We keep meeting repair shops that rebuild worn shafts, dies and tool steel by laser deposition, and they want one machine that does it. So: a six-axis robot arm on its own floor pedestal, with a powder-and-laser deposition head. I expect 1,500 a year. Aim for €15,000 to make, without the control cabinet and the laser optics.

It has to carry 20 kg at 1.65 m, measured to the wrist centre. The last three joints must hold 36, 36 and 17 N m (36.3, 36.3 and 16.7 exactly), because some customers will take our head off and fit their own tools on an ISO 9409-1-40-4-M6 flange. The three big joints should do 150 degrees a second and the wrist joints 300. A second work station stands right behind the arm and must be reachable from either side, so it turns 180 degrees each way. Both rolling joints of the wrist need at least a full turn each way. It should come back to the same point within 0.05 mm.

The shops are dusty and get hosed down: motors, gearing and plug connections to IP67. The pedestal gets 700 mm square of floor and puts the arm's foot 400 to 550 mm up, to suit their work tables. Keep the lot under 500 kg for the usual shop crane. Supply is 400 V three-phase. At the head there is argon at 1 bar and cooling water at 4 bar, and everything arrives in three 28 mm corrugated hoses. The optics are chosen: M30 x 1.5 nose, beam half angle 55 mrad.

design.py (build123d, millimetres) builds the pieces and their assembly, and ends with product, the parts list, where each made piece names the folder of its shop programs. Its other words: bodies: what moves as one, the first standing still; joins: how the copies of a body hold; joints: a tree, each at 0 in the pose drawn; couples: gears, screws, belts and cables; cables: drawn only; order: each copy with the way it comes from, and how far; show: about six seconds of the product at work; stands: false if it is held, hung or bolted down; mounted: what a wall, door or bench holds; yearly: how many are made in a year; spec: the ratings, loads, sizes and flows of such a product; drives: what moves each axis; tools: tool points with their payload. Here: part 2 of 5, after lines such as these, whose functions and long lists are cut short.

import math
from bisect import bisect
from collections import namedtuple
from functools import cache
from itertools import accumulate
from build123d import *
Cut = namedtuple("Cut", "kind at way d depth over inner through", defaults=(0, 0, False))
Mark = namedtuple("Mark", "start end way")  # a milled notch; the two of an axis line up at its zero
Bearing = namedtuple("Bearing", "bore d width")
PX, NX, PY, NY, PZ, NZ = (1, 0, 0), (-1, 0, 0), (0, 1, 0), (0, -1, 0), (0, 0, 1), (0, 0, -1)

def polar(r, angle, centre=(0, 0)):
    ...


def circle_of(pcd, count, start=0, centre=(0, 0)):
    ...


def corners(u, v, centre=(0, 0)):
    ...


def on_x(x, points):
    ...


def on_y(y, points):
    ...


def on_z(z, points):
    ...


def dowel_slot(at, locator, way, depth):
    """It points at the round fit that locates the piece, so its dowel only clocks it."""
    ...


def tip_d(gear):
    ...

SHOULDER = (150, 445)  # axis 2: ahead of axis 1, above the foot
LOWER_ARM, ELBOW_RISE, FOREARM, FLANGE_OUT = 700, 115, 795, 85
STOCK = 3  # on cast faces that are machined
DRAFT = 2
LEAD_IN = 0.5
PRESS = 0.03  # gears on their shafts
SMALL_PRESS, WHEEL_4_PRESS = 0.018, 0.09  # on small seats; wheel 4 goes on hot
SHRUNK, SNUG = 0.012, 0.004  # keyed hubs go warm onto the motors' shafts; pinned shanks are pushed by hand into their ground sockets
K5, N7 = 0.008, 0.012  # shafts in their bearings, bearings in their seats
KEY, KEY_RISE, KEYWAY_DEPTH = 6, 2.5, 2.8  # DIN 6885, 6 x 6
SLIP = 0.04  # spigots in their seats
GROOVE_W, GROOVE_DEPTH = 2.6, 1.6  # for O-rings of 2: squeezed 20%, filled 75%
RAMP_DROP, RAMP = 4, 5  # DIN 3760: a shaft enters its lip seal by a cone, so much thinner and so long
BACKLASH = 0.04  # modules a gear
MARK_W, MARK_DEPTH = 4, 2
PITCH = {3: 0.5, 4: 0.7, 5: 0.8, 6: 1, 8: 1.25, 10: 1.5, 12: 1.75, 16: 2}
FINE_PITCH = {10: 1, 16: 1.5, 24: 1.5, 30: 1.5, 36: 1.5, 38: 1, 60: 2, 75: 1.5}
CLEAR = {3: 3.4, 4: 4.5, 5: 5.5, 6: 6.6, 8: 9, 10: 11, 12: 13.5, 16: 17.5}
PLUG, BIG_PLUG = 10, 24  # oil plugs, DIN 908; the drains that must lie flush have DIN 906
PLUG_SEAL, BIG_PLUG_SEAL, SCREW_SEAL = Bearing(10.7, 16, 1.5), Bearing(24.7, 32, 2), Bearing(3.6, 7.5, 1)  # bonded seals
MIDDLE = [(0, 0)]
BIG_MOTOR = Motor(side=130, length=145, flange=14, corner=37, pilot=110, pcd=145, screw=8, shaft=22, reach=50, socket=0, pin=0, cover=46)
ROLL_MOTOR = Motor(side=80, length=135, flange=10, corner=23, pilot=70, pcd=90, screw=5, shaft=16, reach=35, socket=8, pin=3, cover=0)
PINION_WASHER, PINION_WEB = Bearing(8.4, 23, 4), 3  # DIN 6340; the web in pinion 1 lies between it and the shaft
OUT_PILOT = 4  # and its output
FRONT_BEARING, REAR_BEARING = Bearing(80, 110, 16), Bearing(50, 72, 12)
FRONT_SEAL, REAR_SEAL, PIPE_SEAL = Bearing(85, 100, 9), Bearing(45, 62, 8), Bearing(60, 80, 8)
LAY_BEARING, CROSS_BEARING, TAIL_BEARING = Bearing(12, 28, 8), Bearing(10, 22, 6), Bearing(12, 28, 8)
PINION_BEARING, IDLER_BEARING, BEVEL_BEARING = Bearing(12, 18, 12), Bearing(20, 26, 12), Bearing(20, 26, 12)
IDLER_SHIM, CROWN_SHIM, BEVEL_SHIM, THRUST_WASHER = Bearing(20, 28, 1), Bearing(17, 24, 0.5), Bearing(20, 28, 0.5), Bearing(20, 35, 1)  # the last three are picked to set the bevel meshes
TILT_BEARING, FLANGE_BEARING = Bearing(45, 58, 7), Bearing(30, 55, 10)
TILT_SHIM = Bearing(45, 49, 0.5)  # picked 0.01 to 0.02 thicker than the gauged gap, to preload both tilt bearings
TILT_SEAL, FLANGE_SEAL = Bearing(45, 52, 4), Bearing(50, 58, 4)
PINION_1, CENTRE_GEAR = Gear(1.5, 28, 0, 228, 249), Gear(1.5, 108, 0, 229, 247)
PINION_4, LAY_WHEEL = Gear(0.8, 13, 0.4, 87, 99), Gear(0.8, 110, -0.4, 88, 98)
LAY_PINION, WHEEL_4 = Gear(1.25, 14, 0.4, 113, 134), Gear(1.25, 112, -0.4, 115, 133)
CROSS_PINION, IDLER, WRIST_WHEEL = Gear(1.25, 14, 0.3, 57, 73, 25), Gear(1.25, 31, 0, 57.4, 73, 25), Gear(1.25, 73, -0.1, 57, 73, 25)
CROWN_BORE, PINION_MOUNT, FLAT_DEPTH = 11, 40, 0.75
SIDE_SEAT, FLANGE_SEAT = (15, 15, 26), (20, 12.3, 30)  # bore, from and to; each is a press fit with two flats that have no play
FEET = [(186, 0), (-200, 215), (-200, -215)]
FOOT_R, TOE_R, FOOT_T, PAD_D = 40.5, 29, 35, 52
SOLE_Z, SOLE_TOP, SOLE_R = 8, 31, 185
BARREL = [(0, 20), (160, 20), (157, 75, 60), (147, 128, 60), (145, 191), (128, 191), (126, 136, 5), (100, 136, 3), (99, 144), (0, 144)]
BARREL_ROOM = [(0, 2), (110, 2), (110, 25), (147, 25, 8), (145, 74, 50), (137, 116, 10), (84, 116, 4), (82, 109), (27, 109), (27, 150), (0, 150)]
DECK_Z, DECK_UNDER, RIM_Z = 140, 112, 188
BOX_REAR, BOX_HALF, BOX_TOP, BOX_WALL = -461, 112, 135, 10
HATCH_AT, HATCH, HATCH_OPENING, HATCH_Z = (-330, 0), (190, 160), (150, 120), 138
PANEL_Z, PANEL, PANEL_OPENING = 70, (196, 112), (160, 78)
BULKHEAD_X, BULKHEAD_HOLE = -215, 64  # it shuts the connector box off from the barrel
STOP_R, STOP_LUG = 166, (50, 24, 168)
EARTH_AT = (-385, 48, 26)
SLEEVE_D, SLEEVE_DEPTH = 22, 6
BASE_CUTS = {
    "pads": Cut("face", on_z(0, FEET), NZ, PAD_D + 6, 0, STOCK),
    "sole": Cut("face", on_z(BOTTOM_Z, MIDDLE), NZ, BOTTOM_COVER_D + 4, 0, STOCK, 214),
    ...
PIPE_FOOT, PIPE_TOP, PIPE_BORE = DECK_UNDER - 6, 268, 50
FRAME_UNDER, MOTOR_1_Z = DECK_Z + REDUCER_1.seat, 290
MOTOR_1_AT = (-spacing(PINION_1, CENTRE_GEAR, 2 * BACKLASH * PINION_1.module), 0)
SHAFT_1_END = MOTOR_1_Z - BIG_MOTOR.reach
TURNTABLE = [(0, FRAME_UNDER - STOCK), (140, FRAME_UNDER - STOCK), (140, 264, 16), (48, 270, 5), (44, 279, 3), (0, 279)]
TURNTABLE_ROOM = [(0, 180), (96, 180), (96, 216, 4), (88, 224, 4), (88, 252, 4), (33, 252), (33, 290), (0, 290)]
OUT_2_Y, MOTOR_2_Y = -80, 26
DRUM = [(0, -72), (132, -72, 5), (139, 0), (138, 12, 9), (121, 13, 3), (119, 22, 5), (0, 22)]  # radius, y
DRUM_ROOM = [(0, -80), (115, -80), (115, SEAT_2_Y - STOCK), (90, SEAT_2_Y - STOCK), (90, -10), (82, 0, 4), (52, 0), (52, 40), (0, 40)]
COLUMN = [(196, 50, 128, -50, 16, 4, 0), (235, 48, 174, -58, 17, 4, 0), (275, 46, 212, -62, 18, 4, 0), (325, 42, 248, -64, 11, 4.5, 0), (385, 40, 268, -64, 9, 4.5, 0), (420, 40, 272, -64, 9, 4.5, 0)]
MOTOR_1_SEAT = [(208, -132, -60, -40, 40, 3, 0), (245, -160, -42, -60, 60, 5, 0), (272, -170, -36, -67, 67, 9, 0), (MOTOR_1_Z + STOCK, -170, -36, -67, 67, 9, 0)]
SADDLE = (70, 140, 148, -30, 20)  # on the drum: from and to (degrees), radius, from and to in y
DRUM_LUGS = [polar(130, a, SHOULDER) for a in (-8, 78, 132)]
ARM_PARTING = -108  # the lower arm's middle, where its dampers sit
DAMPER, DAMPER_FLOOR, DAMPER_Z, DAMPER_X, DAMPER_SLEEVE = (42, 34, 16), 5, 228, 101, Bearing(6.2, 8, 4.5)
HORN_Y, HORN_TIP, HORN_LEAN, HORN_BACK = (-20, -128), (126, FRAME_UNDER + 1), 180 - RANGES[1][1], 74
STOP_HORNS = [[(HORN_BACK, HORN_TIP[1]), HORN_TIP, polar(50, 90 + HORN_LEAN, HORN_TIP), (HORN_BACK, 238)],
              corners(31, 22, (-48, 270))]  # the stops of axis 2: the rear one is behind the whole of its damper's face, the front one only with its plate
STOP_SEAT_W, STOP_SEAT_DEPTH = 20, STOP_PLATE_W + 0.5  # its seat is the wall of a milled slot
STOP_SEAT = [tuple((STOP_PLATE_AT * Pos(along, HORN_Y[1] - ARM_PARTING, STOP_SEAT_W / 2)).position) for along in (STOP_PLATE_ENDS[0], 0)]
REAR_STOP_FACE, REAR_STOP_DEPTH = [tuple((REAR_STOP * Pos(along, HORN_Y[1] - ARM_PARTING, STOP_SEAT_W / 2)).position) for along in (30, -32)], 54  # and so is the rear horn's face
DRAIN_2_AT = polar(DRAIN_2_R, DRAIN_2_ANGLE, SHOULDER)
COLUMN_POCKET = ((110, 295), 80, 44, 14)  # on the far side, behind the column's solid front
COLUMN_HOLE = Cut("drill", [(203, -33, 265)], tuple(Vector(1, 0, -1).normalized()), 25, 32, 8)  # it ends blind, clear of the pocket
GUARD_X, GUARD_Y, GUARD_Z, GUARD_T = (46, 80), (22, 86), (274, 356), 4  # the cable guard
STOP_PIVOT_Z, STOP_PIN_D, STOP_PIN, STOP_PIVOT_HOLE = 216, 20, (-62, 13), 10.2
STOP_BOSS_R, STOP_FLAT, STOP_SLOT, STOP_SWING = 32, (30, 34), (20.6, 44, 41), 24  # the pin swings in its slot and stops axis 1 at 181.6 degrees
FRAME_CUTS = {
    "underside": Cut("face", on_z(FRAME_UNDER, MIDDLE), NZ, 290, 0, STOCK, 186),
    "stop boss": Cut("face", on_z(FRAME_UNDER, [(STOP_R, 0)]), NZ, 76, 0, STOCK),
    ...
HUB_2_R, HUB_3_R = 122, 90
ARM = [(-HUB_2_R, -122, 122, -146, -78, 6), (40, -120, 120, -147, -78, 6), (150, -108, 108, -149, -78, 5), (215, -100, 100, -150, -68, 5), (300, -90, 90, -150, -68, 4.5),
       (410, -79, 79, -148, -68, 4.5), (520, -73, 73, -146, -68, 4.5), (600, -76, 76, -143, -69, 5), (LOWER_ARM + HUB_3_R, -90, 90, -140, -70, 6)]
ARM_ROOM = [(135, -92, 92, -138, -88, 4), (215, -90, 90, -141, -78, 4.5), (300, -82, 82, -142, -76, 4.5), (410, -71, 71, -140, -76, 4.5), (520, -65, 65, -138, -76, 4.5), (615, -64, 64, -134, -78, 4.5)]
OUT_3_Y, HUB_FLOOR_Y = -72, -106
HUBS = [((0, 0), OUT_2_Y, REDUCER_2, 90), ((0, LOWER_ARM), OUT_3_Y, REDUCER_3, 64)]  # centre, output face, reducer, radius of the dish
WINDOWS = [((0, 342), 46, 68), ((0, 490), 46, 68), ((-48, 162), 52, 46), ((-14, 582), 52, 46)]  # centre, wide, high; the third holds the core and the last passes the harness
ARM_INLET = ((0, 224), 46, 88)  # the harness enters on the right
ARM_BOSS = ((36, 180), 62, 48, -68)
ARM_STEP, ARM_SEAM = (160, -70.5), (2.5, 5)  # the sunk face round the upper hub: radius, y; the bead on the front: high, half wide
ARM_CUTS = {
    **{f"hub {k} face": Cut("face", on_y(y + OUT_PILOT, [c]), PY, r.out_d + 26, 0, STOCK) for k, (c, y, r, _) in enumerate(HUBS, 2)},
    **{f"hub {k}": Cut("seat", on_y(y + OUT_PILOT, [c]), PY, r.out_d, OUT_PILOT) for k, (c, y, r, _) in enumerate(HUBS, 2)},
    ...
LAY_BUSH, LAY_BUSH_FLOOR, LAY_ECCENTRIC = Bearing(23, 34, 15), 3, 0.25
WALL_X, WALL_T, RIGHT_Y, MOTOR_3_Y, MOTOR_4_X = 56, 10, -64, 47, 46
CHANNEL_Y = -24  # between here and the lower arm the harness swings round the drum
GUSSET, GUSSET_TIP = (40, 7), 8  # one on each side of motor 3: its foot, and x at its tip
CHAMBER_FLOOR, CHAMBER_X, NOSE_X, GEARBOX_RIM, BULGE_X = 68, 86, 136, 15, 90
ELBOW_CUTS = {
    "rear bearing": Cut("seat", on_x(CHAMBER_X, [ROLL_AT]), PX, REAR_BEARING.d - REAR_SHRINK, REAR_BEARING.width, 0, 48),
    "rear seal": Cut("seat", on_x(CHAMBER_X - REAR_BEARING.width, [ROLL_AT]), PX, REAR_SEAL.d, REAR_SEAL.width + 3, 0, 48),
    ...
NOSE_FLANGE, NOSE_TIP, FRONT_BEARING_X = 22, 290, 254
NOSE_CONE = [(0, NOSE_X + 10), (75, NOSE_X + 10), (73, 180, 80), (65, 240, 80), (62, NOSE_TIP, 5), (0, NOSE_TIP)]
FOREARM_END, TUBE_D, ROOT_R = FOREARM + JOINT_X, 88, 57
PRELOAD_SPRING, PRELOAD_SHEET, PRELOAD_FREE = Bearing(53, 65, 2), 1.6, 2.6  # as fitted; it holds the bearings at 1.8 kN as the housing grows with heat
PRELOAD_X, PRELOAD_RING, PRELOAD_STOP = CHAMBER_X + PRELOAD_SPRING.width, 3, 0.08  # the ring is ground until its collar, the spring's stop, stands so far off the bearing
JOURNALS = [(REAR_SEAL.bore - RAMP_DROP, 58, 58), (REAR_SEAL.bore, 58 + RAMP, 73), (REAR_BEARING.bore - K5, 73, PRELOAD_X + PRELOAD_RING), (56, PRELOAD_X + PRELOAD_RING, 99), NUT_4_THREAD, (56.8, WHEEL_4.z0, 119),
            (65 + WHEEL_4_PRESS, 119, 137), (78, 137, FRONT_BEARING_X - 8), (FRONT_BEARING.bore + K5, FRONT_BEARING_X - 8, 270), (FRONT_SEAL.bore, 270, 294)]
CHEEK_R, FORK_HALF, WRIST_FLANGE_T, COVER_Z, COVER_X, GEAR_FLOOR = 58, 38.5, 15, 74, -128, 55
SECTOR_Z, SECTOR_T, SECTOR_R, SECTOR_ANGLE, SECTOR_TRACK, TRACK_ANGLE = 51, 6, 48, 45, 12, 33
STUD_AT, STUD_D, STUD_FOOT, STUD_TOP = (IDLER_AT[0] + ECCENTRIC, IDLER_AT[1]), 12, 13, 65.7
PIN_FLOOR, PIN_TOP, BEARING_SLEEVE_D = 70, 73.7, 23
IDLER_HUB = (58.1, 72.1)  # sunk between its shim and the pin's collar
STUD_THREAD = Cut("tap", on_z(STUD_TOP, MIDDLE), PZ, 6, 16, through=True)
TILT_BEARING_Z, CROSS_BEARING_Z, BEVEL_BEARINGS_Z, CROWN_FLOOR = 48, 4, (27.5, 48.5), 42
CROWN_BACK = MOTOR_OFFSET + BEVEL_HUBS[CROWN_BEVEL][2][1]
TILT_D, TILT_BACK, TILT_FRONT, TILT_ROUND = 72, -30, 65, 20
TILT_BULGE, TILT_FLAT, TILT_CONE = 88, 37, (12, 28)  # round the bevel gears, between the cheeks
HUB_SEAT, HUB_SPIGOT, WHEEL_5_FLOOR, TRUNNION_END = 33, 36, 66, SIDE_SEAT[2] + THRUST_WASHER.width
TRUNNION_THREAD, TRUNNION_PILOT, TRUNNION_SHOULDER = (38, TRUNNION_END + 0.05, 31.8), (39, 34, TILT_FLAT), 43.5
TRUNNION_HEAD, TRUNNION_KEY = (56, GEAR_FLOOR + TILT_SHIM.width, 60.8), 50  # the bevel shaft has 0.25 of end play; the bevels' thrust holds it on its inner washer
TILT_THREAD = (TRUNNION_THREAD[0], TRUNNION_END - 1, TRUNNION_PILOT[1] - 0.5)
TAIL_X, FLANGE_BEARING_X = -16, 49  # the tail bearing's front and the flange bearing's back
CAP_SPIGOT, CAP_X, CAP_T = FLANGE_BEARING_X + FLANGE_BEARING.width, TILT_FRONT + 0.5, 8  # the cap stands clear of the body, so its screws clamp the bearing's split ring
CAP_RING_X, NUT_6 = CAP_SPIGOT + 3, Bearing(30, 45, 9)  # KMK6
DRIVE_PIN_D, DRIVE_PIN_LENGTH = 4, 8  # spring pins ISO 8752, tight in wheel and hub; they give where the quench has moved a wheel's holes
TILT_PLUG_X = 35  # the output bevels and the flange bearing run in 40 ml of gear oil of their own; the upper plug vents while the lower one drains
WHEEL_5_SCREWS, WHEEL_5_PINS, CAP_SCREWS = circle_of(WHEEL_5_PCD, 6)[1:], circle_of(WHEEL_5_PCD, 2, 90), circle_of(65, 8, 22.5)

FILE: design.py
TILT_CUTS = {
    "wheel seat": Cut("seat", on_y(TILT_FLAT, MIDDLE), PY, HUB_SPIGOT, TILT_FLAT - HUB_SEAT),
    "wheel screws": Cut("tap", on_y(HUB_SEAT, WHEEL_5_SCREWS), PY, 5, 8),
    "wheel pins": Cut("ream", on_y(HUB_SEAT, WHEEL_5_PINS), PY, DRIVE_PIN_D, 4.5),
    "trunnion seat": Cut("seat", on_y(-TILT_FLAT, MIDDLE), NY, TRUNNION_PILOT[0], TILT_FLAT - TILT_THREAD[2]),
    "bevel room": Cut("pocket", on_y(-TILT_THREAD[2], MIDDLE), NY, 37, TILT_THREAD[2] - TRUNNION_END + 9),
    "bevel toe room": Cut("pocket", on_y(9 - TRUNNION_END, MIDDLE), NY, 33, 5),
    "cap screws": Cut("tap", on_x(TILT_FRONT, CAP_SCREWS), PX, 3, 8),
    "oil fill": Cut("fine", [(TILT_PLUG_X, 0, TILT_D / 2 - 0.5)], PZ, PLUG, 12, 0.5, through=True),
    "oil drain": Cut("fine", [(TILT_PLUG_X, 0, 0.5 - TILT_D / 2)], NZ, PLUG, 12, 0.5, through=True),
}
WHEEL_5_HOLES = Cut("drill", on_z(WHEEL_5_FLOOR, WHEEL_5_SCREWS), PZ, CLEAR[5], WHEEL_5_FLOOR - HUB_SEAT, through=True)
WHEEL_5_PIN_HOLES = Cut("ream", on_z(HUB_SEAT, WHEEL_5_PINS), NZ, DRIVE_PIN_D, 4.5)
WHEEL_6_PILOT, WHEEL_6_WEB, DRIVE_PINS = (36, 62, 66), (66, 70), circle_of(28, 3)
WHEEL_6_CUTS = {"pins": Cut("ream", on_z(WHEEL_6_WEB[1], DRIVE_PINS), PZ, DRIVE_PIN_D, 4, through=True), "screw": Cut("drill", on_z(WHEEL_6_WEB[1], MIDDLE), PZ, CLEAR[6], 4, through=True)}
BEVEL_SHAFT_CUTS = {"pins": Cut("ream", on_z(WHEEL_6_WEB[0], DRIVE_PINS), PZ, DRIVE_PIN_D, 4, through=True), "screw": Cut("tap", on_z(WHEEL_6_WEB[0], MIDDLE), PZ, 6, 10)}
CAP_HOLES = Cut("drill", on_z(CAP_X + CAP_T, CAP_SCREWS), PZ, CLEAR[3], CAP_T, through=True)
FLANGE_D, FLANGE_BORE, FLANGE_BORE_DEPTH, FLANGE_PCD = 50, 25, 6, 40  # ISO 9409-1-40-4-M6
HEAD_ADAPTER_T = 18
FLANGE_CUTS = {
    "tool screws": Cut("tap", on_z(FLANGE_OUT, circle_of(FLANGE_PCD, 4, 45)), PZ, 6, 12),
    "tool dowel": Cut("ream", on_z(FLANGE_OUT, circle_of(FLANGE_PCD, 1, 90)), PZ, 6, 8),
}

# ---- Zero marks, by which the turn counters are set
MARK_3_ANGLE = -60
MARKS = {
    "base": [Mark((0, 135, RIM_Z), (0, 148, RIM_Z), PZ)],
    "frame": [Mark((0, 132, FRAME_UNDER), (0, 143, FRAME_UNDER), NZ), Mark(*on_y(DRUM[0][1], [polar(r, 90, SHOULDER) for r in (121, 135)]), NY)],
    "lower arm": [Mark((0, ARM[2][4], 124), (0, ARM[2][4], 144), PY), Mark(*on_y(ARM_STEP[1], [polar(r, MARK_3_ANGLE, (0, LOWER_ARM)) for r in (88, 102)]), PY)],
    "elbow housing": [Mark(*on_y(RIGHT_Y, [polar(r, MARK_3_ANGLE) for r in (81, 96)]), NY)],
    "nose": [Mark(*[(x, 0, ELBOW_RISE - NOSE_CONE[-2][0]) for x in (NOSE_TIP + 3, NOSE_TIP - 12)], NZ)],
    "forearm": [Mark(*[(x, 0, -ROOT_R) for x in (JOURNALS[-1][2] - 3, JOURNALS[-1][2] + 10)], NZ)],
    "wrist housing": [Mark((CHEEK_R, FORK_HALF - 3, 0), (CHEEK_R, FORK_HALF + 9, 0), PX)],
    "tilt body": [Mark((TILT_FRONT + 3, TILT_D / 2, 0), (CHEEK_R - 3, TILT_D / 2, 0), PY)],
    "bearing cap": [Mark(*on_z(CAP_X + CAP_T, [(0, -TILT_D / 2 - 3), (0, 3 - TILT_D / 2)]), PZ)],
    "tool flange": [Mark(*on_z(FLANGE_OUT, [(0, -FLANGE_D / 2 - 3), (0, 1 - FLANGE_D / 2)]), PZ)],
}

# ---- Turned pieces, along their axes: outside and inside as diameter, from, to, with a cone where two steps lie apart
TURNED = {
    "guide sleeve": ([(SLEEVE_D - SLIP, -SLEEVE_DEPTH, SLEEVE_DEPTH)], [(17, -SLEEVE_DEPTH, SLEEVE_DEPTH)]),
    "guard pipe": ([(90, PIPE_FOOT, DECK_UNDER), (PIPE_SEAL.bore - SLIP, DECK_UNDER, PIPE_TOP - RAMP), (PIPE_SEAL.bore - RAMP_DROP, PIPE_TOP, PIPE_TOP)], [(PIPE_BORE, PIPE_FOOT, PIPE_TOP)]),
    "stop pin": ([(STOP_PIN_D, *STOP_PIN)], []),
    "pinion 1": ([(tip_d(PINION_1), PINION_1.z0, PINION_1.z1), (36, PINION_1.z1, 268)],
                 [(PINION_WASHER.d + 1, PINION_1.z0, SHAFT_1_END - PINION_WEB), (18, SHAFT_1_END - PINION_WEB, SHAFT_1_END), (BIG_MOTOR.shaft, SHAFT_1_END, 268)]),
    "centre gear": ([(tip_d(CENTRE_GEAR), CENTRE_GEAR.z0, CENTRE_GEAR.z1)], [(80, CENTRE_GEAR.z0, CENTRE_GEAR.z1)]),
    "pinion 4": ([(ROLL_MOTOR.socket - SNUG, 61, 81), (9, 81, PINION_4.z0), (tip_d(PINION_4), PINION_4.z0, PINION_4.z1)], []),
    "lay wheel": ([(tip_d(LAY_WHEEL), LAY_WHEEL.z0, LAY_WHEEL.z1), (26, LAY_WHEEL.z1, 104)], [(14, LAY_WHEEL.z0, 104)]),
    "lay shaft": ([(LAY_BEARING.bore + K5, 78, CHAMBER_X), (14 + PRESS, CHAMBER_X, 104), (15.2, 104, LAY_PINION.z0), (tip_d(LAY_PINION), LAY_PINION.z0, LAY_PINION.z1), (15.2, LAY_PINION.z1, NOSE_X), (LAY_BEARING.bore - SNUG, NOSE_X, 144)], []),  # the front journal is h5: it enters its bearing by hand as the nose goes on
    "lay bush": ([(LAY_BUSH.d - 0.01, -LAY_BUSH.width, 0)], [(LAY_BUSH.bore, LAY_BUSH_FLOOR - LAY_BUSH.width, 0)]),
    "wheel 4": ([(tip_d(WHEEL_4), WHEEL_4.z0, WHEEL_4.z1)], [(65, WHEEL_4.z0, WHEEL_4.z1)]),
    "spacer": ([(88, WHEEL_4.z1, FRONT_BEARING_X)], [(80.2, WHEEL_4.z1, FRONT_BEARING_X)]),
    "preload ring": ([(PRELOAD_SPRING.bore - 0.2, PRELOAD_STOP - PRELOAD_SPRING.width, 0), (PRELOAD_SPRING.d + 1, 0, PRELOAD_RING)], [(REAR_BEARING.bore + 0.2, PRELOAD_STOP - PRELOAD_SPRING.width, PRELOAD_RING)]),
    "bearing sleeve": ([(25, 44.7, SECTOR_Z), (BEARING_SLEEVE_D + SMALL_PRESS, SECTOR_Z, 56.9)], [(PINION_BEARING.d, 44.7, 56.9)]),  # its own press closes the bore to 17.985, N6
    "idler stud": ([(16, STUD_TOP - STUD_THREAD.depth, SECTOR_Z), (STUD_FOOT + PRESS, SECTOR_Z, 56.8), (STUD_D - 0.01, 56.8, STUD_TOP)], []),
    "cross shaft": ([(CROSS_BEARING.bore + K5, CROSS_BEARING_Z, 10.5), (CROWN_BORE + PRESS, 10.5, CROWN_BACK), (PINION_BEARING.bore - 0.005, CROWN_BACK, CROSS_PINION.z0), (tip_d(CROSS_PINION), CROSS_PINION.z0, CROSS_PINION.z1)], []),
    "idler": ([(tip_d(IDLER), IDLER.z0, IDLER.z1)], [(IDLER_SHIM.d + 1, IDLER.z0, IDLER_HUB[0]), (IDLER_BEARING.d - N7, *IDLER_HUB), (IDLER_SHIM.d + 1, IDLER_HUB[1], IDLER.z1)]),
    "eccentric pin": ([(IDLER_BEARING.bore - 0.005, SECTOR_Z + SECTOR_T, 72.2), (IDLER_SHIM.d, 72.2, PIN_TOP)], [(12, PIN_FLOOR, PIN_TOP)]),
    "wheel 5": ([(HUB_SPIGOT - 0.01, HUB_SEAT, FORK_HALF), (TILT_SEAL.bore - RAMP_DROP, FORK_HALF, FORK_HALF), (TILT_BEARING.bore + K5, TILT_FLAT + RAMP, GEAR_FLOOR), (TILT_SHIM.d, GEAR_FLOOR, WRIST_WHEEL.z0),
                 (tip_d(WRIST_WHEEL), WRIST_WHEEL.z0, WRIST_WHEEL.z1)], [(74, WHEEL_5_FLOOR, WRIST_WHEEL.z1)]),
    "wheel 6": ([(tip_d(WRIST_WHEEL), WRIST_WHEEL.z0, WRIST_WHEEL.z1)], [(74, WRIST_WHEEL.z0, WHEEL_6_PILOT[1]), WHEEL_6_PILOT, (0, *WHEEL_6_WEB), (74, WHEEL_6_WEB[1], WRIST_WHEEL.z1)]),
    "trunnion": ([TRUNNION_THREAD, (36.5, TRUNNION_THREAD[2], TRUNNION_PILOT[1]), (TRUNNION_PILOT[0] - 0.01, *TRUNNION_PILOT[1:]), (TRUNNION_SHOULDER, TILT_FLAT, TILT_FLAT),
                  (TILT_BEARING.bore + K5, TILT_FLAT + RAMP, TRUNNION_HEAD[1]), TRUNNION_HEAD], [(BEVEL_BEARING.d - N7, TRUNNION_THREAD[1], TRUNNION_HEAD[2])]),
    "bevel shaft": ([(SIDE_SEAT[0] + PRESS, *SIDE_SEAT[1:]), (BEVEL_BEARING.bore - 0.005, SIDE_SEAT[2], WHEEL_6_PILOT[1]), (WHEEL_6_PILOT[0] - 0.01, *WHEEL_6_PILOT[1:])], []),
    "bearing cap": ([(FLANGE_BEARING.d - SLIP, CAP_SPIGOT, CAP_RING_X - GROOVE_W / 2), (FLANGE_BEARING.d - 2 * GROOVE_DEPTH, CAP_RING_X - GROOVE_W / 2, CAP_RING_X + GROOVE_W / 2), (FLANGE_BEARING.d - SLIP, CAP_RING_X + GROOVE_W / 2, CAP_X),
                     (TILT_D, CAP_X, CAP_X + CAP_T)], [(45, CAP_SPIGOT, 66.5), (51, 66.5, CAP_X + CAP_T - FLANGE_SEAL.width), (FLANGE_SEAL.d, CAP_X + CAP_T - FLANGE_SEAL.width, CAP_X + CAP_T)]),
    "tool flange": ([(TAIL_BEARING.bore + K5, TAIL_X - TAIL_BEARING.width, TAIL_X), (16, TAIL_X, 12), (FLANGE_SEAT[0] + PRESS, 12, FLANGE_SEAT[2] + BEVEL_SHIM.width), (27, FLANGE_SEAT[2] + BEVEL_SHIM.width, 40), (NUT_6.bore, 40, 48), (27.6, 48, 51),
                     (FLANGE_BEARING.bore + K5, 51, CAP_SPIGOT), (37, CAP_SPIGOT, 67), (FLANGE_D - 2.4, 67, 67), (FLANGE_D, 69.5, FLANGE_OUT)], [(FLANGE_BORE, FLANGE_OUT - FLANGE_BORE_DEPTH, FLANGE_OUT)]),
    "head adapter": ([(FLANGE_BORE - SLIP, -5, 0), (52, 0, 8), (110, 8, HEAD_ADAPTER_T), (FLANGE_BORE - SLIP, HEAD_ADAPTER_T, HEAD_ADAPTER_T + 5)], []),
}

# ---- Rear cover: x, how much the outline has shrunk toward COVER_CENTRE
COVER_OUTLINE = [(CHANNEL_Y - 2, -91, 45), (150, -91, 30), (203, -58, 20), (203, 58, 20), (154, 88, 40), (144, 181, 32), (CHANNEL_Y - 2, 181, 45)]
COVER_CENTRE, COVER_WALL = (60, 45), 3
COVER_FILLET = 2  # in the corners between its walls; outside it is one wall more
COVER_ROWS = [(WALL_X, 1), (40, 0.995), (10, 0.987), (-15, 0.98), (-40, 0.973), (-85, 0.955), (-120, 0.915), (-140, 0.855), (-150, 0.78)]
SHUT_OFF = 3  # degrees that the slots' edges lean, where the halves of the mould meet
COVER_SLOTS = [((215, 0), 120, 113, -88), ((215, 0), 118, 145, GUSSET_TIP - 3), ((-70, -50), 160, 316, -104), ((-60, -100), 160, 160, -141)]  # for motor 3, its gussets, the drum and the harness: centre, wide, high, end

# ---- Deposition head, about its own upright axis, from the height of the tool flange
HEAD_OUT, SPINE_W, SPINE_T, SPINE_TOP = 75, 52, 12, 295
SHROUD_FLAT, SHROUD_Z, SHROUD_WALL, SHROUD_BACK = 45, (98, 408), 2.5, 8
MANIFOLD_Z, MANIFOLD_D = (-83, -58), 120
CONE = [(MANIFOLD_Z[0], 77), (-135, 49), (-168, 25)]  # z, radius of the corners
NOZZLE_TIP, NOZZLE_THREAD, TIP_THREAD, TIP_PILOT, TIP_Z = -187, 30, 36, 34, (-185, -153)
CONE_PILOT, CONE_PLAY, NOZZLE_SEAT = 88, 0.08, -90  # the manifold's spigot centres and seals the cone, and cools the nozzle, whose shoulder is screwed against it
CONE_RING_Z = (NOZZLE_SEAT + MANIFOLD_Z[0]) / 2
PORT_ANGLES, WATER_ANGLES, PORT_R, PORT_LEAN, PORT_SEAT = (45, 90, 135, 225, 270, 315), (90, 270), 47, 20, 0.5
MANIFOLD_FLAT = 36
MANIFOLD_EDGE = MANIFOLD_Z[1] - (MANIFOLD_D / 2 - MANIFOLD_FLAT) * math.tan(math.radians(PORT_LEAN))
MANIFOLD = [(NOZZLE_THREAD / 2, NOZZLE_SEAT), (CONE_PILOT / 2 - LEAD_IN, NOZZLE_SEAT), ((CONE_PILOT - CONE_PLAY) / 2, NOZZLE_SEAT + LEAD_IN),
            *[(CONE_PILOT / 2 - less, CONE_RING_Z + side * GROOVE_W / 2) for less, side in ((CONE_PLAY / 2, -1), (GROOVE_DEPTH, -1), (GROOVE_DEPTH, 1), (CONE_PLAY / 2, 1))], ((CONE_PILOT - CONE_PLAY) / 2, MANIFOLD_Z[0]),
            (MANIFOLD_D / 2, MANIFOLD_Z[0]), (MANIFOLD_D / 2, MANIFOLD_EDGE), (MANIFOLD_FLAT, MANIFOLD_Z[1]), (NOZZLE_THREAD / 2, MANIFOLD_Z[1])]
PORTS = [Rot(0, 0, a) * Pos(PORT_R, 0, MANIFOLD_Z[1] - (PORT_R - MANIFOLD_FLAT) * math.tan(math.radians(PORT_LEAN))) * Rot(0, PORT_LEAN, 0) for a in PORT_ANGLES]
CONE_SCREWS, CONE_ROOM = [polar(52, a) for a in (0, 112, 248)], [(0, -80), (41.5, -80), (41, -92), (38.5, -110), (11.5, -153), (11, CONE[-1][0] - STOCK), (0, CONE[-1][0] - STOCK)]
# Four jets blow the powder down the cone's funnel into the ring gap of 1.3 between the copper tip and the nozzle, which closes on the beam
CONE_BORE = [(CONE_PILOT / 2 + LEAD_IN, MANIFOLD_Z[0]), (CONE_PILOT / 2, MANIFOLD_Z[0] - 1.5), (CONE_PILOT / 2, -92), (41, -111), (14.7, TIP_Z[1])]
TIP_SEAT = [(TIP_PILOT / 2, TIP_Z[1]), (TIP_PILOT / 2, -157), (TIP_THREAD / 2, -157), (TIP_THREAD / 2, CONE[-1][0])]
GAS_TIP = [(7.7, TIP_Z[0]), (10, TIP_Z[0]), (21, -170), (21, CONE[-1][0]), (16.8, CONE[-1][0]), (16.8, -165), (TIP_THREAD / 2, -165), (TIP_THREAD / 2, -159), ((TIP_PILOT - SLIP) / 2, -158),
           ((TIP_PILOT - SLIP) / 2, TIP_Z[1] - 0.6), (TIP_PILOT / 2 - LEAD_IN, TIP_Z[1] - 0.1), (CONE_BORE[-1][0], TIP_Z[1] - 0.1)]
# The beam way clears a cone of 80 mrad about the powder focus, 31 under the tip; the optics give 55
BEAM_WAY = [(12, -71), (7.5, -128), (7.5, -157), (5, -157.9), (5, NOZZLE_TIP)]
NOZZLE = [BEAM_WAY[-1], (6, NOZZLE_TIP), (24, -104), (24, NOZZLE_SEAT), (13.8, NOZZLE_SEAT), (13.8, NOZZLE_SEAT + 3), (NOZZLE_THREAD / 2, NOZZLE_SEAT + 3), (NOZZLE_THREAD / 2, -72), (14, -71), *BEAM_WAY[:-1]]
WATER_APEX, WATER_MOUTHS = Vector(32, 0, -75), on_z(-75, [(-9.5, 55), (-9.5, -55)])  # two drillings join the water ports round the nozzle's root
SHROUD_SCREWS, SPINE_SCREWS, SPINE_DOWELS, SHROUD_CAP_SCREWS = corners(16, 80, (0, 200)), [(8, -73), (-8, -73)], [(19, -73), (-19, -73)], [(-41, 14), (-41, -14)]
HEAD_SCREWS, SPINE_EAR = [(41, 18), (-41, 18)], 49  # a key reaches these past the optics, so the head comes off whole
HOSE_D, HOSE_GLAND, HOSE_PORTS = 28, 36, (373, 328)  # a gland locks each hose to the shroud, so no pull reaches the optics
HOSE_GLAND_KEY, HOSE_GLAND_NUT, HOSE_GLAND_LONG = 41, 5, 9
OPTICS_SOCKET_Z = -28  # on the optics' front, for the lead of the cover glass monitor
HEAD_CUTS = {
    "adapter heads": Cut("pocket", on_z(HEAD_ADAPTER_T, circle_of(FLANGE_PCD, 4, 45)), PZ, 11, 7),
    "adapter screws": Cut("drill", on_z(HEAD_ADAPTER_T - 7, circle_of(FLANGE_PCD, 4, 45)), PZ, CLEAR[6], HEAD_ADAPTER_T - 7, through=True),
    "head screws": Cut("tap", on_z(HEAD_ADAPTER_T, HEAD_SCREWS), PZ, 6, 10, through=True),
    "adapter dowel": Cut("ream", on_z(HEAD_ADAPTER_T, circle_of(FLANGE_PCD, 1, 90)), PZ, 6, HEAD_ADAPTER_T, through=True),
    "shroud screws": Cut("tap", on_x(-SHROUD_FLAT, SHROUD_SCREWS), NX, 5, SHROUD_BACK, through=True),
    "shroud cap": Cut("tap", on_z(SHROUD_Z[1], SHROUD_CAP_SCREWS), PZ, 4, 10),
    "hose ports": Cut("fine", [(-SHROUD_FLAT, 0, z) for z in HOSE_PORTS], NX, HOSE_GLAND, SHROUD_BACK, through=True),
    "spine screws": Cut("tap", on_x(-SHROUD_FLAT, SPINE_SCREWS), NX, 6, 12),
    "spine dowels": Cut("ream", on_x(-SHROUD_FLAT, SPINE_DOWELS), NX, 6, 8),
    "cone heads": Cut("pocket", on_z(MANIFOLD_Z[1], CONE_SCREWS), PZ, 9, 13),
    "cone holes": Cut("drill", on_z(MANIFOLD_Z[1] - 13, CONE_SCREWS), PZ, CLEAR[4], 12, through=True),
    "cone screws": Cut("tap", on_z(MANIFOLD_Z[0], CONE_SCREWS), PZ, 4, 9),
}
SPINE_CUTS = [Cut(kind, on_z(SPINE_T, places), PZ, d, SPINE_T, through=True) for kind, places, d in (
    ("drill", SPINE_SCREWS, CLEAR[6]), ("drill", SHROUD_SCREWS, CLEAR[5]), ("drill", HEAD_SCREWS, CLEAR[6]), ("ream", circle_of(FLANGE_PCD, 1, 90) + SPINE_DOWELS[:1], 6), ("ream", MIDDLE, FLANGE_BORE))]
SPINE_SLOT = dowel_slot(*on_z(SPINE_T, SPINE_DOWELS[::-1]), PZ, SPINE_T)
PORT_CUTS = [Cut("fine", [tuple(p.position)], tuple(p.z_axis.direction), PLUG, 11, 1) for p in PORTS]
PORT_SEATS = [Cut("pocket", cut.at, cut.way, PLUG_SEAL.d + 1, PORT_SEAT) for cut in PORT_CUTS]  # spot faces for the injectors' bonded seals
JET_CUTS = [Cut("drill", [tuple(p.position)], tuple(p.z_axis.direction), 4, 32, through=True) for p, angle in zip(PORTS, PORT_ANGLES) if angle not in WATER_ANGLES]
WATER_CUTS = [Cut("fine", [at], tuple((Vector(at) - WATER_APEX).normalized()), PLUG, 10) for at in WATER_MOUTHS]
WATER_SEATS = [Cut("pocket", cut.at, cut.way, PLUG + 2, 0, 7.5) for cut in WATER_CUTS]  # spot faces, on which the drills start square
WATER_WAYS = [Cut("drill", cut.at, cut.way, 7, 72) for cut in WATER_CUTS]

# ---- Hose bracket, in the elbow housing's coordinates; behind the housing
BRACKET_T, BRACKET_BEND, BRACKET_X, BRACKET_Z, BRACKET_END = 4, 5, (96, 133), (160, 276), 45
BRACKET_HOLES = Cut("drill", ELBOW_CUTS["hose bracket"].at, PY, CLEAR[6], BRACKET_T, through=True)
HOSE_EYE, HOSE_GUIDE, GUIDE_NUT = (-149, 232), Bearing(63, 75, 12), Bearing(75, 86, 5)  # the hoses slide through a nylon guide

# ---- Sculpted bodies
def cross_section(x, y0, y1, z0, z1, n, mid, slope, side):
    """The outline across X at x: y0 to y1 wide at height mid, z0 to z1 high. n: 2 an ellipse, 3 full, 6 nearly square; (above, below) if they differ. Both halves lean in from mid by slope, the draft."""
    y, half, edges = (y0 + y1) / 2, (y1 - y0) / 2, []
    for high, power in zip((z1 - mid, z0 - mid), n if isinstance(n, tuple) else (n, n)):
        if abs(high) < 1e-6:
            edges.append(Edge.make_line((x, y1, mid), (x, y0, mid)))
            continue
        lean = min(slope * abs(high), 0.6 * half)
        turns = [k * math.pi / 400 for k in range(401)]
        rise = [abs(math.sin(t)) ** (2 / power) if 0 < k < 400 else 0 for k, t in enumerate(turns)]
        fine = [Vector(x, y + (half - lean * r) * math.copysign(abs(math.cos(t)) ** (2 / power), math.cos(t)), mid + high * r) for t, r in zip(turns, rise)]
        run = [0, *accumulate((b - a).length for a, b in zip(fine, fine[1:]))]
        spots = [(bisect(run, s := run[-1] * k / 12) - 1, s) for k in range(1, 12)]
        points = [fine[0], *(fine[i] + (fine[i + 1] - fine[i]) * ((s - run[i]) / (run[i + 1] - run[i])) for i, s in spots), fine[-1]]
        ways = [Vector(0, -lean, way * high).normalized() * (run[-1] / 12) for way in (1, -1)]
        edges.append(Edge.make_spline(points, ways, parameters=list(range(13)), scale=False))
    return Wire([edges[side < 0], Edge.make_line((x, y0, mid), (x, y1, mid))] if side else edges)


def rounded(s, depth, how):
    """Rows that close the end s over depth: a "dome", a barrel about "y" or "z" (which narrows at its tip, for draft), or "flat" with an edge of that radius."""
    x, y0, y1, z0, z1, n, mid = s
    y, out = (y0 + y1) / 2, []
    for f in (0.12, 0.2, 0.3, 0.4, 0.5, 0.6, 0.7, 0.8, 0.87, 0.93, 0.97, 0.99, 1):
        fy, fz = {"dome": (f, f), "y": (1, f), "z": (f, 1 - (1 - f) ** 4 * 1.3), "flat": (1, 1)}[how]
        edge = abs(depth) * (1 - f) * (how == "flat")
        out.append((x + depth * (1 - math.sqrt(1 - f * f)), y + (y0 - y) * fy + edge, y + (y1 - y) * fy - edge, mid + (z0 - mid) * fz + edge, mid + (z1 - mid) * fz - edge, n, mid))
    return out


def even(rows):
    """Rows at even steps, on curves that pass through the given ones and never overshoot them: a loft through uneven sections bulges."""
    flat = [(*r[:5], *(r[5] if isinstance(r[5], tuple) else (r[5], r[5])), r[6]) for r in rows]
    steps = [math.hypot(b[0] - a[0], max(abs(v - u) for u, v in zip(a[1:5], b[1:5]))) for a, b in zip(flat, flat[1:])]
    rates = [[(v - u) / h for u, v in zip(a, b)] for a, b, h in zip(flat, flat[1:], steps)]
    slopes = [rates[0], *([2 * p * q / (p + q) if p * q > 0 else 0 for p, q in zip(a, b)] for a, b in zip(rates, rates[1:])), rates[-1]]
    out, count = [], min(max(round(sum(steps) / 15), 20), 40)
    for i in range(count):
        s, k = i * sum(steps) / (count - 1), 0
        while k < len(steps) - 1 and s > steps[k]:
            s, k = s - steps[k], k + 1
        t, h = s / steps[k], steps[k]
        r = [(1 + 2 * t) * (1 - t) ** 2 * a + t * (1 - t) ** 2 * h * p + t * t * (3 - 2 * t) * b + t * t * (t - 1) * h * q for a, b, p, q in zip(flat[k], flat[k + 1], slopes[k], slopes[k + 1])]
        out.append((*r[:5], (r[5], r[6]), r[7]))
    return out


def laid(rows, wall, start, end, past):
    rows = [(*r[:5], r[5] if len(r) > 5 else 2.5, r[6] if len(r) > 6 else (r[3] + r[4]) / 2) for r in rows]
    if wall:
        slope = lambda k, i: (rows[min(k + 1, len(rows) - 1)][i] - rows[max(k - 1, 0)][i]) / (rows[min(k + 1, len(rows) - 1)][0] - rows[max(k - 1, 0)][0])
        rows = [(r[0], *(r[i] + wall * math.hypot(1, slope(k, i)) * (1 if i % 2 else -1) for i in range(1, 5)), *r[5:]) for k, r in enumerate(rows)]
    for way, how in ((1, start), (-1, end)):
        first, rest = (rows[0], rows[1:]) if way > 0 else (rows[-1], rows[-2::-1])
        first = (first[0] + way * (wall if how else -past * bool(wall)), *first[1:])
        rows = ((rounded(first, way * max(how[0] - wall, 1), how[1]) if how else [first]) + rest)[::way]
    return even(rows)


def body(rows, wall=0.0, start=None, end=None, side=0, past=1.0, draft=1.5, at=Plane.XY):
    """A smooth solid along X through rows (x, y0, y1, z0, z1, n, mid); n and mid may be left off; mid = z0 (a flat bottom) is for solid bodies with square or dome ends only.
    start, end: (depth, "dome", "y", "z" or "flat") closes that end inside the first or last x, round or with an edge radius, and the next row lies further in than depth; None cuts it square and leaves it open.
    With wall: the room inside, which runs past an open end. side: 1 or -1 gives only what lies above or below mid; a room then reaches 1 past it, so that a half shell is the one less the other. at: where X, Y and Z lie."""
    rows = [(*r[:6], r[6] - side * bool(wall)) for r in laid(rows, wall, start, end, past)]
    near = [(rows[max(k - 1, 0)], rows[min(k + 1, len(rows) - 1)]) for k in range(len(rows))]
    steep = [min(math.hypot(1, max(abs(b[1] - a[1]), abs(b[2] - a[2])) / (b[0] - a[0])), 4) for a, b in near]
    return Solid.make_loft([at * cross_section(*r, math.tan(math.radians(draft)) * s, side) for r, s in zip(rows, steep)])


# ---- Features that the pieces share
UPRIGHT = Plane((0, 0, 0), x_dir=PZ, z_dir=PY)  # for rows that run up z and part across y


def about_x(centre=(0, 0), x=0):
    return Plane((x, *centre), x_dir=PY, z_dir=PX)


def about_y(centre=(0, 0), y=0):
    return Plane((centre[0], y, centre[1]), x_dir=PX, z_dir=PY)


def outline(points):
    """A face through (u, v) or (u, v, corner radius)."""
    spots, turns = [Vector(*p[:2]) for p in points], []
    for a, b, c, point in zip(spots[-1:] + spots, spots, spots[1:] + spots[:1], points):
        back, on = (a - b).normalized(), (c - b).normalized()
        half = math.radians(back.get_angle(on)) / 2
        radius = point[2] if len(point) > 2 else 0
        turns.append([b + back * radius / math.tan(half), b + (back + on).normalized() * radius * (1 / math.sin(half) - 1), b + on * radius / math.tan(half)] if radius else [b])
    edges = []
    for turn, following in zip(turns, turns[1:] + turns[:1]):
        edges += [Edge.make_three_point_arc(*turn)] if len(turn) > 1 else []
        edges.append(Edge.make_line(turn[-1], following[0]))
    face = Face(Wire(edges))
    return face if face.normal_at().Z > 0 else -face


def inset(points, by):
    """An anticlockwise outline (u, v, corner radius), moved inward."""
    spots, moved = [Vector(*p[:2]) for p in points], []
    for a, b, c, point in zip(spots[-1:] + spots, spots, spots[1:] + spots[:1], points):
        before, after = (Vector(PZ).cross(run.normalized()) for run in (b - a, c - b))
        corner = b + (before + after) * by / (1 + before.dot(after))
        moved.append((corner.X, corner.Y, point[2] - math.copysign(by, before.cross(after).Z)))
    return moved


def belt(circles, grow=0):
    """The face inside a belt laid anticlockwise round circles (u, v, radius)."""
    circles = [(u, v, r + grow) for u, v, r in circles]
    pairs = list(zip(circles, circles[1:] + circles[:1]))
    ways = [math.degrees(math.atan2(b[1] - a[1], b[0] - a[0]) - math.acos((a[2] - b[2]) / math.dist(a[:2], b[:2]))) for a, b in pairs]
    with BuildSketch() as sketch:
        with BuildLine():
            for k, (a, b) in enumerate(pairs):
                CenterArc(a[:2], a[2], ways[k - 1], (ways[k] - ways[k - 1]) % 360)
                Line(polar(a[2], ways[k], a), polar(b[2], ways[k], b))
        make_face()
    return sketch.face()


def oblong(wide, high, radius, centre=(0, 0)):
    return outline([(*p, radius) for p in corners(wide / 2, high / 2, centre)])


def spun(profile, plane=Plane.XY, mode=Mode.ADD):
    """Revolves (radius, height[, corner radius]) about the plane's normal."""
    revolve(plane.location * (Plane.XZ * outline(profile)), Axis(plane.origin, plane.z_dir), mode=mode)


def boss(plane, d, height, mode=Mode.ADD, draft=DRAFT):
    """A round boss that rises from the plane, with draft."""
    spun([(0, 0), (d / 2, 0), (d / 2 - abs(height) * math.tan(math.radians(draft)), height), (0, height)], plane, mode)


def pad(plane, wide, high, radius, height, mode=Mode.ADD, draft=DRAFT):
    """An oblong pad that rises from the plane, with draft."""
    less = abs(height) * math.tan(math.radians(draft))
    if draft:
        loft([plane * oblong(wide, high, radius), plane.offset(height) * oblong(wide - 2 * less, high - 2 * less, max(radius - less, 2))], ruled=True, mode=mode)
    else:
        extrude(plane * oblong(wide, high, radius), height, dir=plane.z_dir, mode=mode)


def tap_drill(cut):
    return round(cut.d - thread_pitch(cut) + 0.01, 1)


def thread_pitch(cut):
    return (FINE_PITCH if cut.kind == "fine" else PITCH)[cut.d]


def drilled(cut):
    """Diameter and full depth of the drill that opens a hole."""
    if cut.kind in ("tap", "fine"):
        return tap_drill(cut), max(cut.depth + (0 if cut.through else 3 * thread_pitch(cut)), cut.inner)
    return (round(cut.d - (0.2 if cut.d < 13 else 0.5), 1), cut.depth + (0 if cut.through else 0.55)) if cut.kind == "ream" else (cut.d, cut.depth)


def machine(*cuts, place=Location(), point=140):
    """Takes rows of holes, seats and faces out of the piece that is being built."""
    for cut in cuts:
        r = cut.d / 2
        profile = [(0, cut.over + 0.01), (r, cut.over + 0.01), (r, -cut.depth), (0, -cut.depth)]
        if cut.kind in ("seat", "mouth"):
            profile[1:2] = [(r + LEAD_IN, cut.over + 0.01), (r + LEAD_IN, 0), (r, -LEAD_IN)]
        if cut.kind in ("drill", "tap", "fine", "ream") and not cut.through:
            d, depth = drilled(cut)
            profile[3:] = [(d / 2, -cut.depth), (d / 2, -depth)] * (d < cut.d) + [(0, -depth - d / 2 / math.tan(math.radians(point / 2)))]
        tool = Solid.revolve(Plane.XZ * outline(profile), 360, Axis.Z)
        add([place * Plane(at, z_dir=cut.way).location * tool for at in cut.at], mode=Mode.SUBTRACT)


def slot(start, end, way, wide, depth):
    """Mills a straight slot into the piece that is being built."""
    run = Vector(end) - Vector(start)
    with BuildSketch(Plane(Vector(start) + run / 2, x_dir=run, z_dir=way), mode=Mode.PRIVATE) as path:
        SlotCenterToCenter(run.length, wide)
    extrude(path.sketch, depth, both=True, mode=Mode.SUBTRACT)


def zero_marks(piece):
    for mark in MARKS[piece]:
        slot(*mark, MARK_W, MARK_DEPTH)


def pierce(points, d):
    """Round holes in the sketch that is being drawn."""
    with Locations(*[p[:2] for p in points]):
        Circle(d / 2, mode=Mode.SUBTRACT)


def stepped(outside, inside=(), edge=LEAD_IN):
    """The half section of a turned piece, as (radius, z), with a lead-in at each square outer corner."""
    up = [(d / 2, z) for d, z0, z1 in outside for z in sorted({z0, z1})]
    down = [(d / 2, z) for d, z0, z1 in inside for z in (z0, z1)]
    if not down:
        down = [(0, up[0][1]), (0, up[-1][1])]
    elif down[0][1] > up[0][1]:
        down = [(0, up[0][1]), (0, down[0][1])] + down
    points, profile = up + down[::-1], []
    for a, b, c in zip(points[-1:] + points, points, points[1:] + points[:1]):
        size = min(edge, 0.3 * math.dist(a, b), 0.3 * math.dist(b, c))
        square = all(end[0] == b[0] or end[1] == b[1] for end in (a, c))
        if b[0] and square and (b[0] - a[0]) * (c[1] - b[1]) > (b[1] - a[1]) * (c[0] - b[0]):
            profile += [tuple(q + (p - q) * round(size, 1) / math.dist(end, b) for p, q in zip(end, b)) for end in (a, c)]
        else:
            profile.append(b)
    return profile


def flank(module, teeth, shift, thinned, pressure_angle=20):
    """Radius and half tooth angle (degrees) along an involute flank, from root to tip; its last five points lie on the involute."""
    pitch, angle = module * teeth / 2, math.radians(pressure_angle)
    base, root, tip = pitch * math.cos(angle), pitch + module * (shift - 1.25), pitch + module * (shift + 1)
    half = (module * (math.pi / 2 + 2 * shift * math.tan(angle)) - thinned) / (2 * pitch) + math.tan(angle) - angle
    start = max(base, root)
    radii = [root] * (base > root) + [start + (tip - start) * (k / 4) ** 1.5 for k in range(5)]
    return [(r, math.degrees(half - math.tan(a := math.acos(min(base / r, 1))) + a)) for r in radii]


def flank_edges(points):
    return [Edge.make_line(*pair) for pair in zip(points[:-5], points[1:])] + [Edge.make_three_point_arc(*arc) for arc in (points[-5:-2], points[-3:])]


def cut_teeth(gear):
    """Cuts the teeth of the blank that is being built; a tooth points along x."""
    side, step = flank(gear.module, gear.teeth, gear.shift, BACKLASH * gear.module, gear.angle), 360 / gear.teeth
    edges = []
    for k in range(gear.teeth):
        rising, falling = ([polar(r, k * step + way * a) for r, a in side] for way in (-1, 1))
        edges += flank_edges(rising) + flank_edges(falling)
        crest = polar(side[-1][0] + 0.3, k * step)
        edges += [Edge.make_line(rising[-1], crest), Edge.make_line(crest, falling[-1]), Edge.make_line(falling[0], polar(side[0][0], (k + 1) * step - side[0][1]))]
    gaps = Face(Wire.make_circle(tip_d(gear) / 2 + 2), [Wire(edges)])
    extrude(Pos(0, 0, gear.z0) * gaps, gear.z1 - gear.z0, dir=PZ, mode=Mode.SUBTRACT)


def keyway(bore, z0, z1):
    with Locations((0, 0, z0)):
        Box(bore / 2 + KEYWAY_DEPTH, KEY, z1 - z0, align=(Align.MIN, Align.CENTER, Align.MIN), mode=Mode.SUBTRACT)


def flats(d, z0, z1, mode, turn=0):
    """What lies beyond the two flats of a bevel gear's seat."""
    with Locations((0, 0, (z0 + z1) / 2)), PolarLocations(round(d) / 2 - FLAT_DEPTH + 0.5, 2, turn + 90):
        Box(1, 8, z1 - z0, mode=mode)


def groove(d, z):
    """Cuts an O-ring's groove round a pilot."""
    spun(corners(GROOVE_DEPTH, GROOVE_W / 2, (d / 2, z)), mode=Mode.SUBTRACT)


def turned(name, gear=None, cuts=(), keyed=False, flatted=None, marked=False):
    with BuildPart() as piece:
        spun(stepped(*TURNED[name]))
        if gear:
            cut_teeth(gear)
        if keyed:
            (_, z0, _), *_, (bore, _, z1) = TURNED[name][1]
            keyway(bore, z0, z1)
        if flatted is not None:
            flats(*TURNED[name][0][flatted], Mode.SUBTRACT)
        if marked:
            zero_marks(name)
        machine(*cuts)
    return piece.part


def flat(cut, plane):
    """The mouths of a row of holes, in the plane's coordinates."""
    return [tuple(plane.to_local_coords(Vector(p)))[:2] for p in cut.at]


# ---- Castings: each has its skin as it leaves the sand, its cored room, and its machining
@cache
def base_skin():
    with BuildPart() as skin:
        with BuildSketch(Plane.XY.offset(SOLE_Z)) as sole:
            Circle(SOLE_R)
            for foot, radius in zip(FEET, (TOE_R, FOOT_R, FOOT_R)):
                add(belt([(0, 0, 2 * radius), (*foot, radius)]))
            fillet([v for v in sole.vertices() if abs(math.hypot(v.X, v.Y) - SOLE_R) < 0.01 and v.X < 0], 30)
        extrude(amount=SOLE_TOP - SOLE_Z, taper=DRAFT)
        fillet(skin.faces().sort_by(Axis.Z)[-1].edges(), 4)
        spun(BARREL)
        with BuildPart() as box:
            with BuildSketch(Plane.YZ.offset(BOX_REAR - STOCK)):
                add(outline([(-BOX_HALF, SOLE_Z), (BOX_HALF, SOLE_Z), (BOX_HALF - 5, BOX_TOP, 18), (5 - BOX_HALF, BOX_TOP, 18)]))
            extrude(amount=STOCK - BOX_REAR - 90)
        for foot in FEET[1:]:  # a rib to each rear foot
            heading = Rot(0, 0, math.degrees(math.atan2(foot[1], foot[0])))
            loft([heading * Pos(195, 0, SOLE_TOP - 2) * oblong(140, 22, 10), heading * Pos(138, 0, 126) * oblong(20, 13, 6)], ruled=True)
        for foot in FEET:
            boss(Plane((*foot, SOLE_Z)), PAD_D, -SOLE_Z - STOCK)
            boss(Plane((*foot, SOLE_TOP - 5)), 40, FOOT_T + STOCK - SOLE_TOP + 5)
        pad(Plane((*HATCH_AT, BOX_TOP - 1)), HATCH[0] + 4, HATCH[1] + 4, 12, HATCH_Z + STOCK - BOX_TOP + 1)
        pad(Plane((4 - STOP_R, 0, BOX_TOP - 1)), *STOP_LUG[:2], 9, STOP_LUG[2] - BOX_TOP, draft=10)
    return skin.part


@cache
def base_room():
    half = BOX_HALF - BOX_WALL
    with BuildPart() as room:
        spun([(r, z - 8 * (z == BARREL_ROOM[0][1]), *rest) for r, z, *rest in BARREL_ROOM])
        with BuildSketch(Plane.YZ.offset(BOX_REAR + 16)):
            add(outline([(-half, SOLE_Z + BOX_WALL, 8), (half, SOLE_Z + BOX_WALL, 8), (half - 5, BOX_TOP - BOX_WALL, 10), (5 - half, BOX_TOP - BOX_WALL, 10)]))
        extrude(amount=-BOX_REAR - 16 - 170)
        pad(about_x((0, PANEL_Z), BOX_REAR - 5), *PANEL_OPENING, 12, -BOX_REAR - 100, draft=0)
        pad(Plane((*HATCH_AT, PANEL_Z)), *HATCH_OPENING, 10, 80, draft=0)
        pad(about_x((0, PANEL_Z), BULKHEAD_X), 2 * BOX_HALF, BOX_TOP, 1, BOX_WALL, Mode.SUBTRACT, 0)
        boss(about_x((0, PANEL_Z), BULKHEAD_X), BULKHEAD_HOLE, BOX_WALL, draft=0)
        boss(Plane((*EARTH_AT[:2], SOLE_Z)), 18, EARTH_AT[2] - SOLE_Z, Mode.SUBTRACT)
    return room.part


def make_base():
    with BuildPart() as base:
        add(base_skin())
        add(base_room(), mode=Mode.SUBTRACT)
        split(bisect_by=about_x(x=BOX_REAR), keep=Keep.TOP)  # the face for the connector gasket
        pad(Plane((*HATCH_AT, HATCH_Z)), HATCH[0] + 20, HATCH[1] + 20, 5, 2 * STOCK, Mode.SUBTRACT, 0)
        machine(*BASE_CUTS.values())
        zero_marks("base")
    return base.part


@cache
def frame_skin():
    first, last, radius, right, left = SADDLE
    with BuildPart() as skin:
        spun(TURNTABLE)
        add(body(COLUMN, at=UPRIGHT))
        spun(DRUM, about_y(SHOULDER))
        add(body(MOTOR_1_SEAT, at=UPRIGHT))
        pad(about_y(SHOULDER, 20), BIG_MOTOR.side + 5, BIG_MOTOR.side + 5, 14, MOTOR_2_Y + STOCK - 20)
        saddle = lambda less: outline([(*polar(124, first + less / 2), 2), (*polar(radius - less, first + 4 + less / 2), 8), (*polar(radius + 16 - less, (first + last) / 2), 130),
                                       (*polar(radius - less, last - 4 - less / 2), 8), (*polar(124, last - less / 2), 2), (*polar(148 + less, (first + last) / 2), 110)])
        for y in (right, left):
            loft([Pos(SHOULDER[0], level, SHOULDER[1]) * (Plane.XZ * saddle(less)) for level, less in ((0, 0), (y, 1.5))], ruled=True)
        pad(about_y(COLUMN_POCKET[0], -80), *COLUMN_POCKET[1:], 74, Mode.SUBTRACT, 3)
        for lug in DRUM_LUGS:
            spun([(0, -71), (9, -71), (12, 0), (11, 24, 2), (0, 24)], about_y(lug))
        for horn in STOP_HORNS:
            extrude(Plane.XZ.offset(-HORN_Y[0]) * outline([(*p, 6) for p in horn]), HORN_Y[0] - HORN_Y[1], dir=NY, taper=DRAFT)
        boss(about_y(DRAIN_2_AT), 42, MOTOR_2_Y + STOCK)
        spun([(0, FRAME_UNDER - STOCK), (STOP_BOSS_R, FRAME_UNDER - STOCK), (STOP_BOSS_R, 250, 20), (0, 250)], Plane((STOP_R, 0, 0)))
        pad(Plane((20, -56, 262)), 44, 32, 4, FRAME_CUTS["tie"].at[0][2] - 262)
        pad(Plane((66, 54, GUARD_Z[0] - 12)), 30, 64, 6, 12)
        spun([(0, 120), (13, 120), (12, 141), (0, 141)], about_y((0, 216)))
    return skin.part


@cache
def frame_rooms():
    with BuildPart() as waist:
        spun(TURNTABLE_ROOM)
        spun([(0, 223), (28, 223, 4), (28, 272), (52, 278), (52, 300), (0, 300)], Plane((*MOTOR_1_AT, 0)))
    with BuildPart() as shoulder:
        spun(DRUM_ROOM, about_y(SHOULDER))
    return waist.part, shoulder.part


def make_frame():
    with BuildPart() as frame:
        add(frame_skin())
        add(frame_rooms(), mode=Mode.SUBTRACT)
        pad(Plane((STOP_R, 0, FRAME_UNDER)), *STOP_SLOT[:2], STOP_PIN_D / 2, STOP_SLOT[2], Mode.SUBTRACT, 0)
        pad(Plane((STOP_R + STOP_FLAT[0] + 5, 0, FRAME_UNDER)), 10, 40, 1, STOP_FLAT[1], Mode.SUBTRACT, 0)
        slot(*STOP_SEAT, NY, STOP_SEAT_W, STOP_SEAT_DEPTH)
        slot(*REAR_STOP_FACE, NY, STOP_SEAT_W, REAR_STOP_DEPTH)
        machine(*FRAME_CUTS.values())
        machine(COLUMN_HOLE, point=118)
        zero_marks("frame")
    return frame.part


@cache
def lower_arm_skin():
    with BuildPart() as skin:
        add(body([(*row, ARM_PARTING) for row in ARM], start=(HUB_2_R, "z"), end=(HUB_3_R, "z"), draft=DRAFT, at=UPRIGHT))
        boss(about_y(HUBS[1][0], ARM_STEP[1]), 2 * ARM_STEP[0], 5, Mode.SUBTRACT, -20)
        add(body([(z, front - 5, front + ARM_SEAM[0], ARM_PARTING - ARM_SEAM[1], ARM_PARTING + ARM_SEAM[1], 2) for z, _, front, *_ in ARM[4:8]], at=UPRIGHT))
        for centre, y, reducer, dish in HUBS:
            boss(about_y(centre, -90), reducer.out_d + 20, y + OUT_PILOT + STOCK + 90)
            spun([(0, HUB_FLOOR_Y - STOCK), (dish - 6, HUB_FLOOR_Y - STOCK, 5), (dish + 2, -160), (0, -160)], about_y(centre), Mode.SUBTRACT)
        pad(about_y(ARM_BOSS[0], -85), *ARM_BOSS[1:3], 20, ARM_BOSS[3] + 85, draft=8)
        x, y, z = ARM_CUTS["outer tie"].at[0]
        pad(about_y((x - 10, z), y + 6), 44, 24, 5, -6, draft=8)
        for way in (1, -1):
            pad(about_x((ARM_PARTING, DAMPER_Z), way * 88), DAMPER[1] + 4, DAMPER[0] + 4, 5, way * (DAMPER_X - 88), draft=0)
    return skin.part


@cache
def lower_arm_room():
    with BuildPart() as room:
        add(body([(*row, ARM_PARTING) for row in ARM_ROOM], at=UPRIGHT))
        for centre, wide, high in WINDOWS:
            pad(about_y(centre, -100), wide + 2, high + 2, 20, 55)
        pad(about_y(ARM_INLET[0], -120), ARM_INLET[1] + 2, ARM_INLET[2] + 2, 20, -50)
        x, y, z = ARM_CUTS["inner tie"].at[0]
        pad(about_y((x - 10, z), y - 8), 44, 22, 5, 8, Mode.SUBTRACT, 8)
    return room.part


def make_lower_arm():
    with BuildPart() as arm:
        add(lower_arm_skin())
        add(lower_arm_room(), mode=Mode.SUBTRACT)
        machine(*ARM_CUTS.values())
        zero_marks("lower arm")
    return arm.part
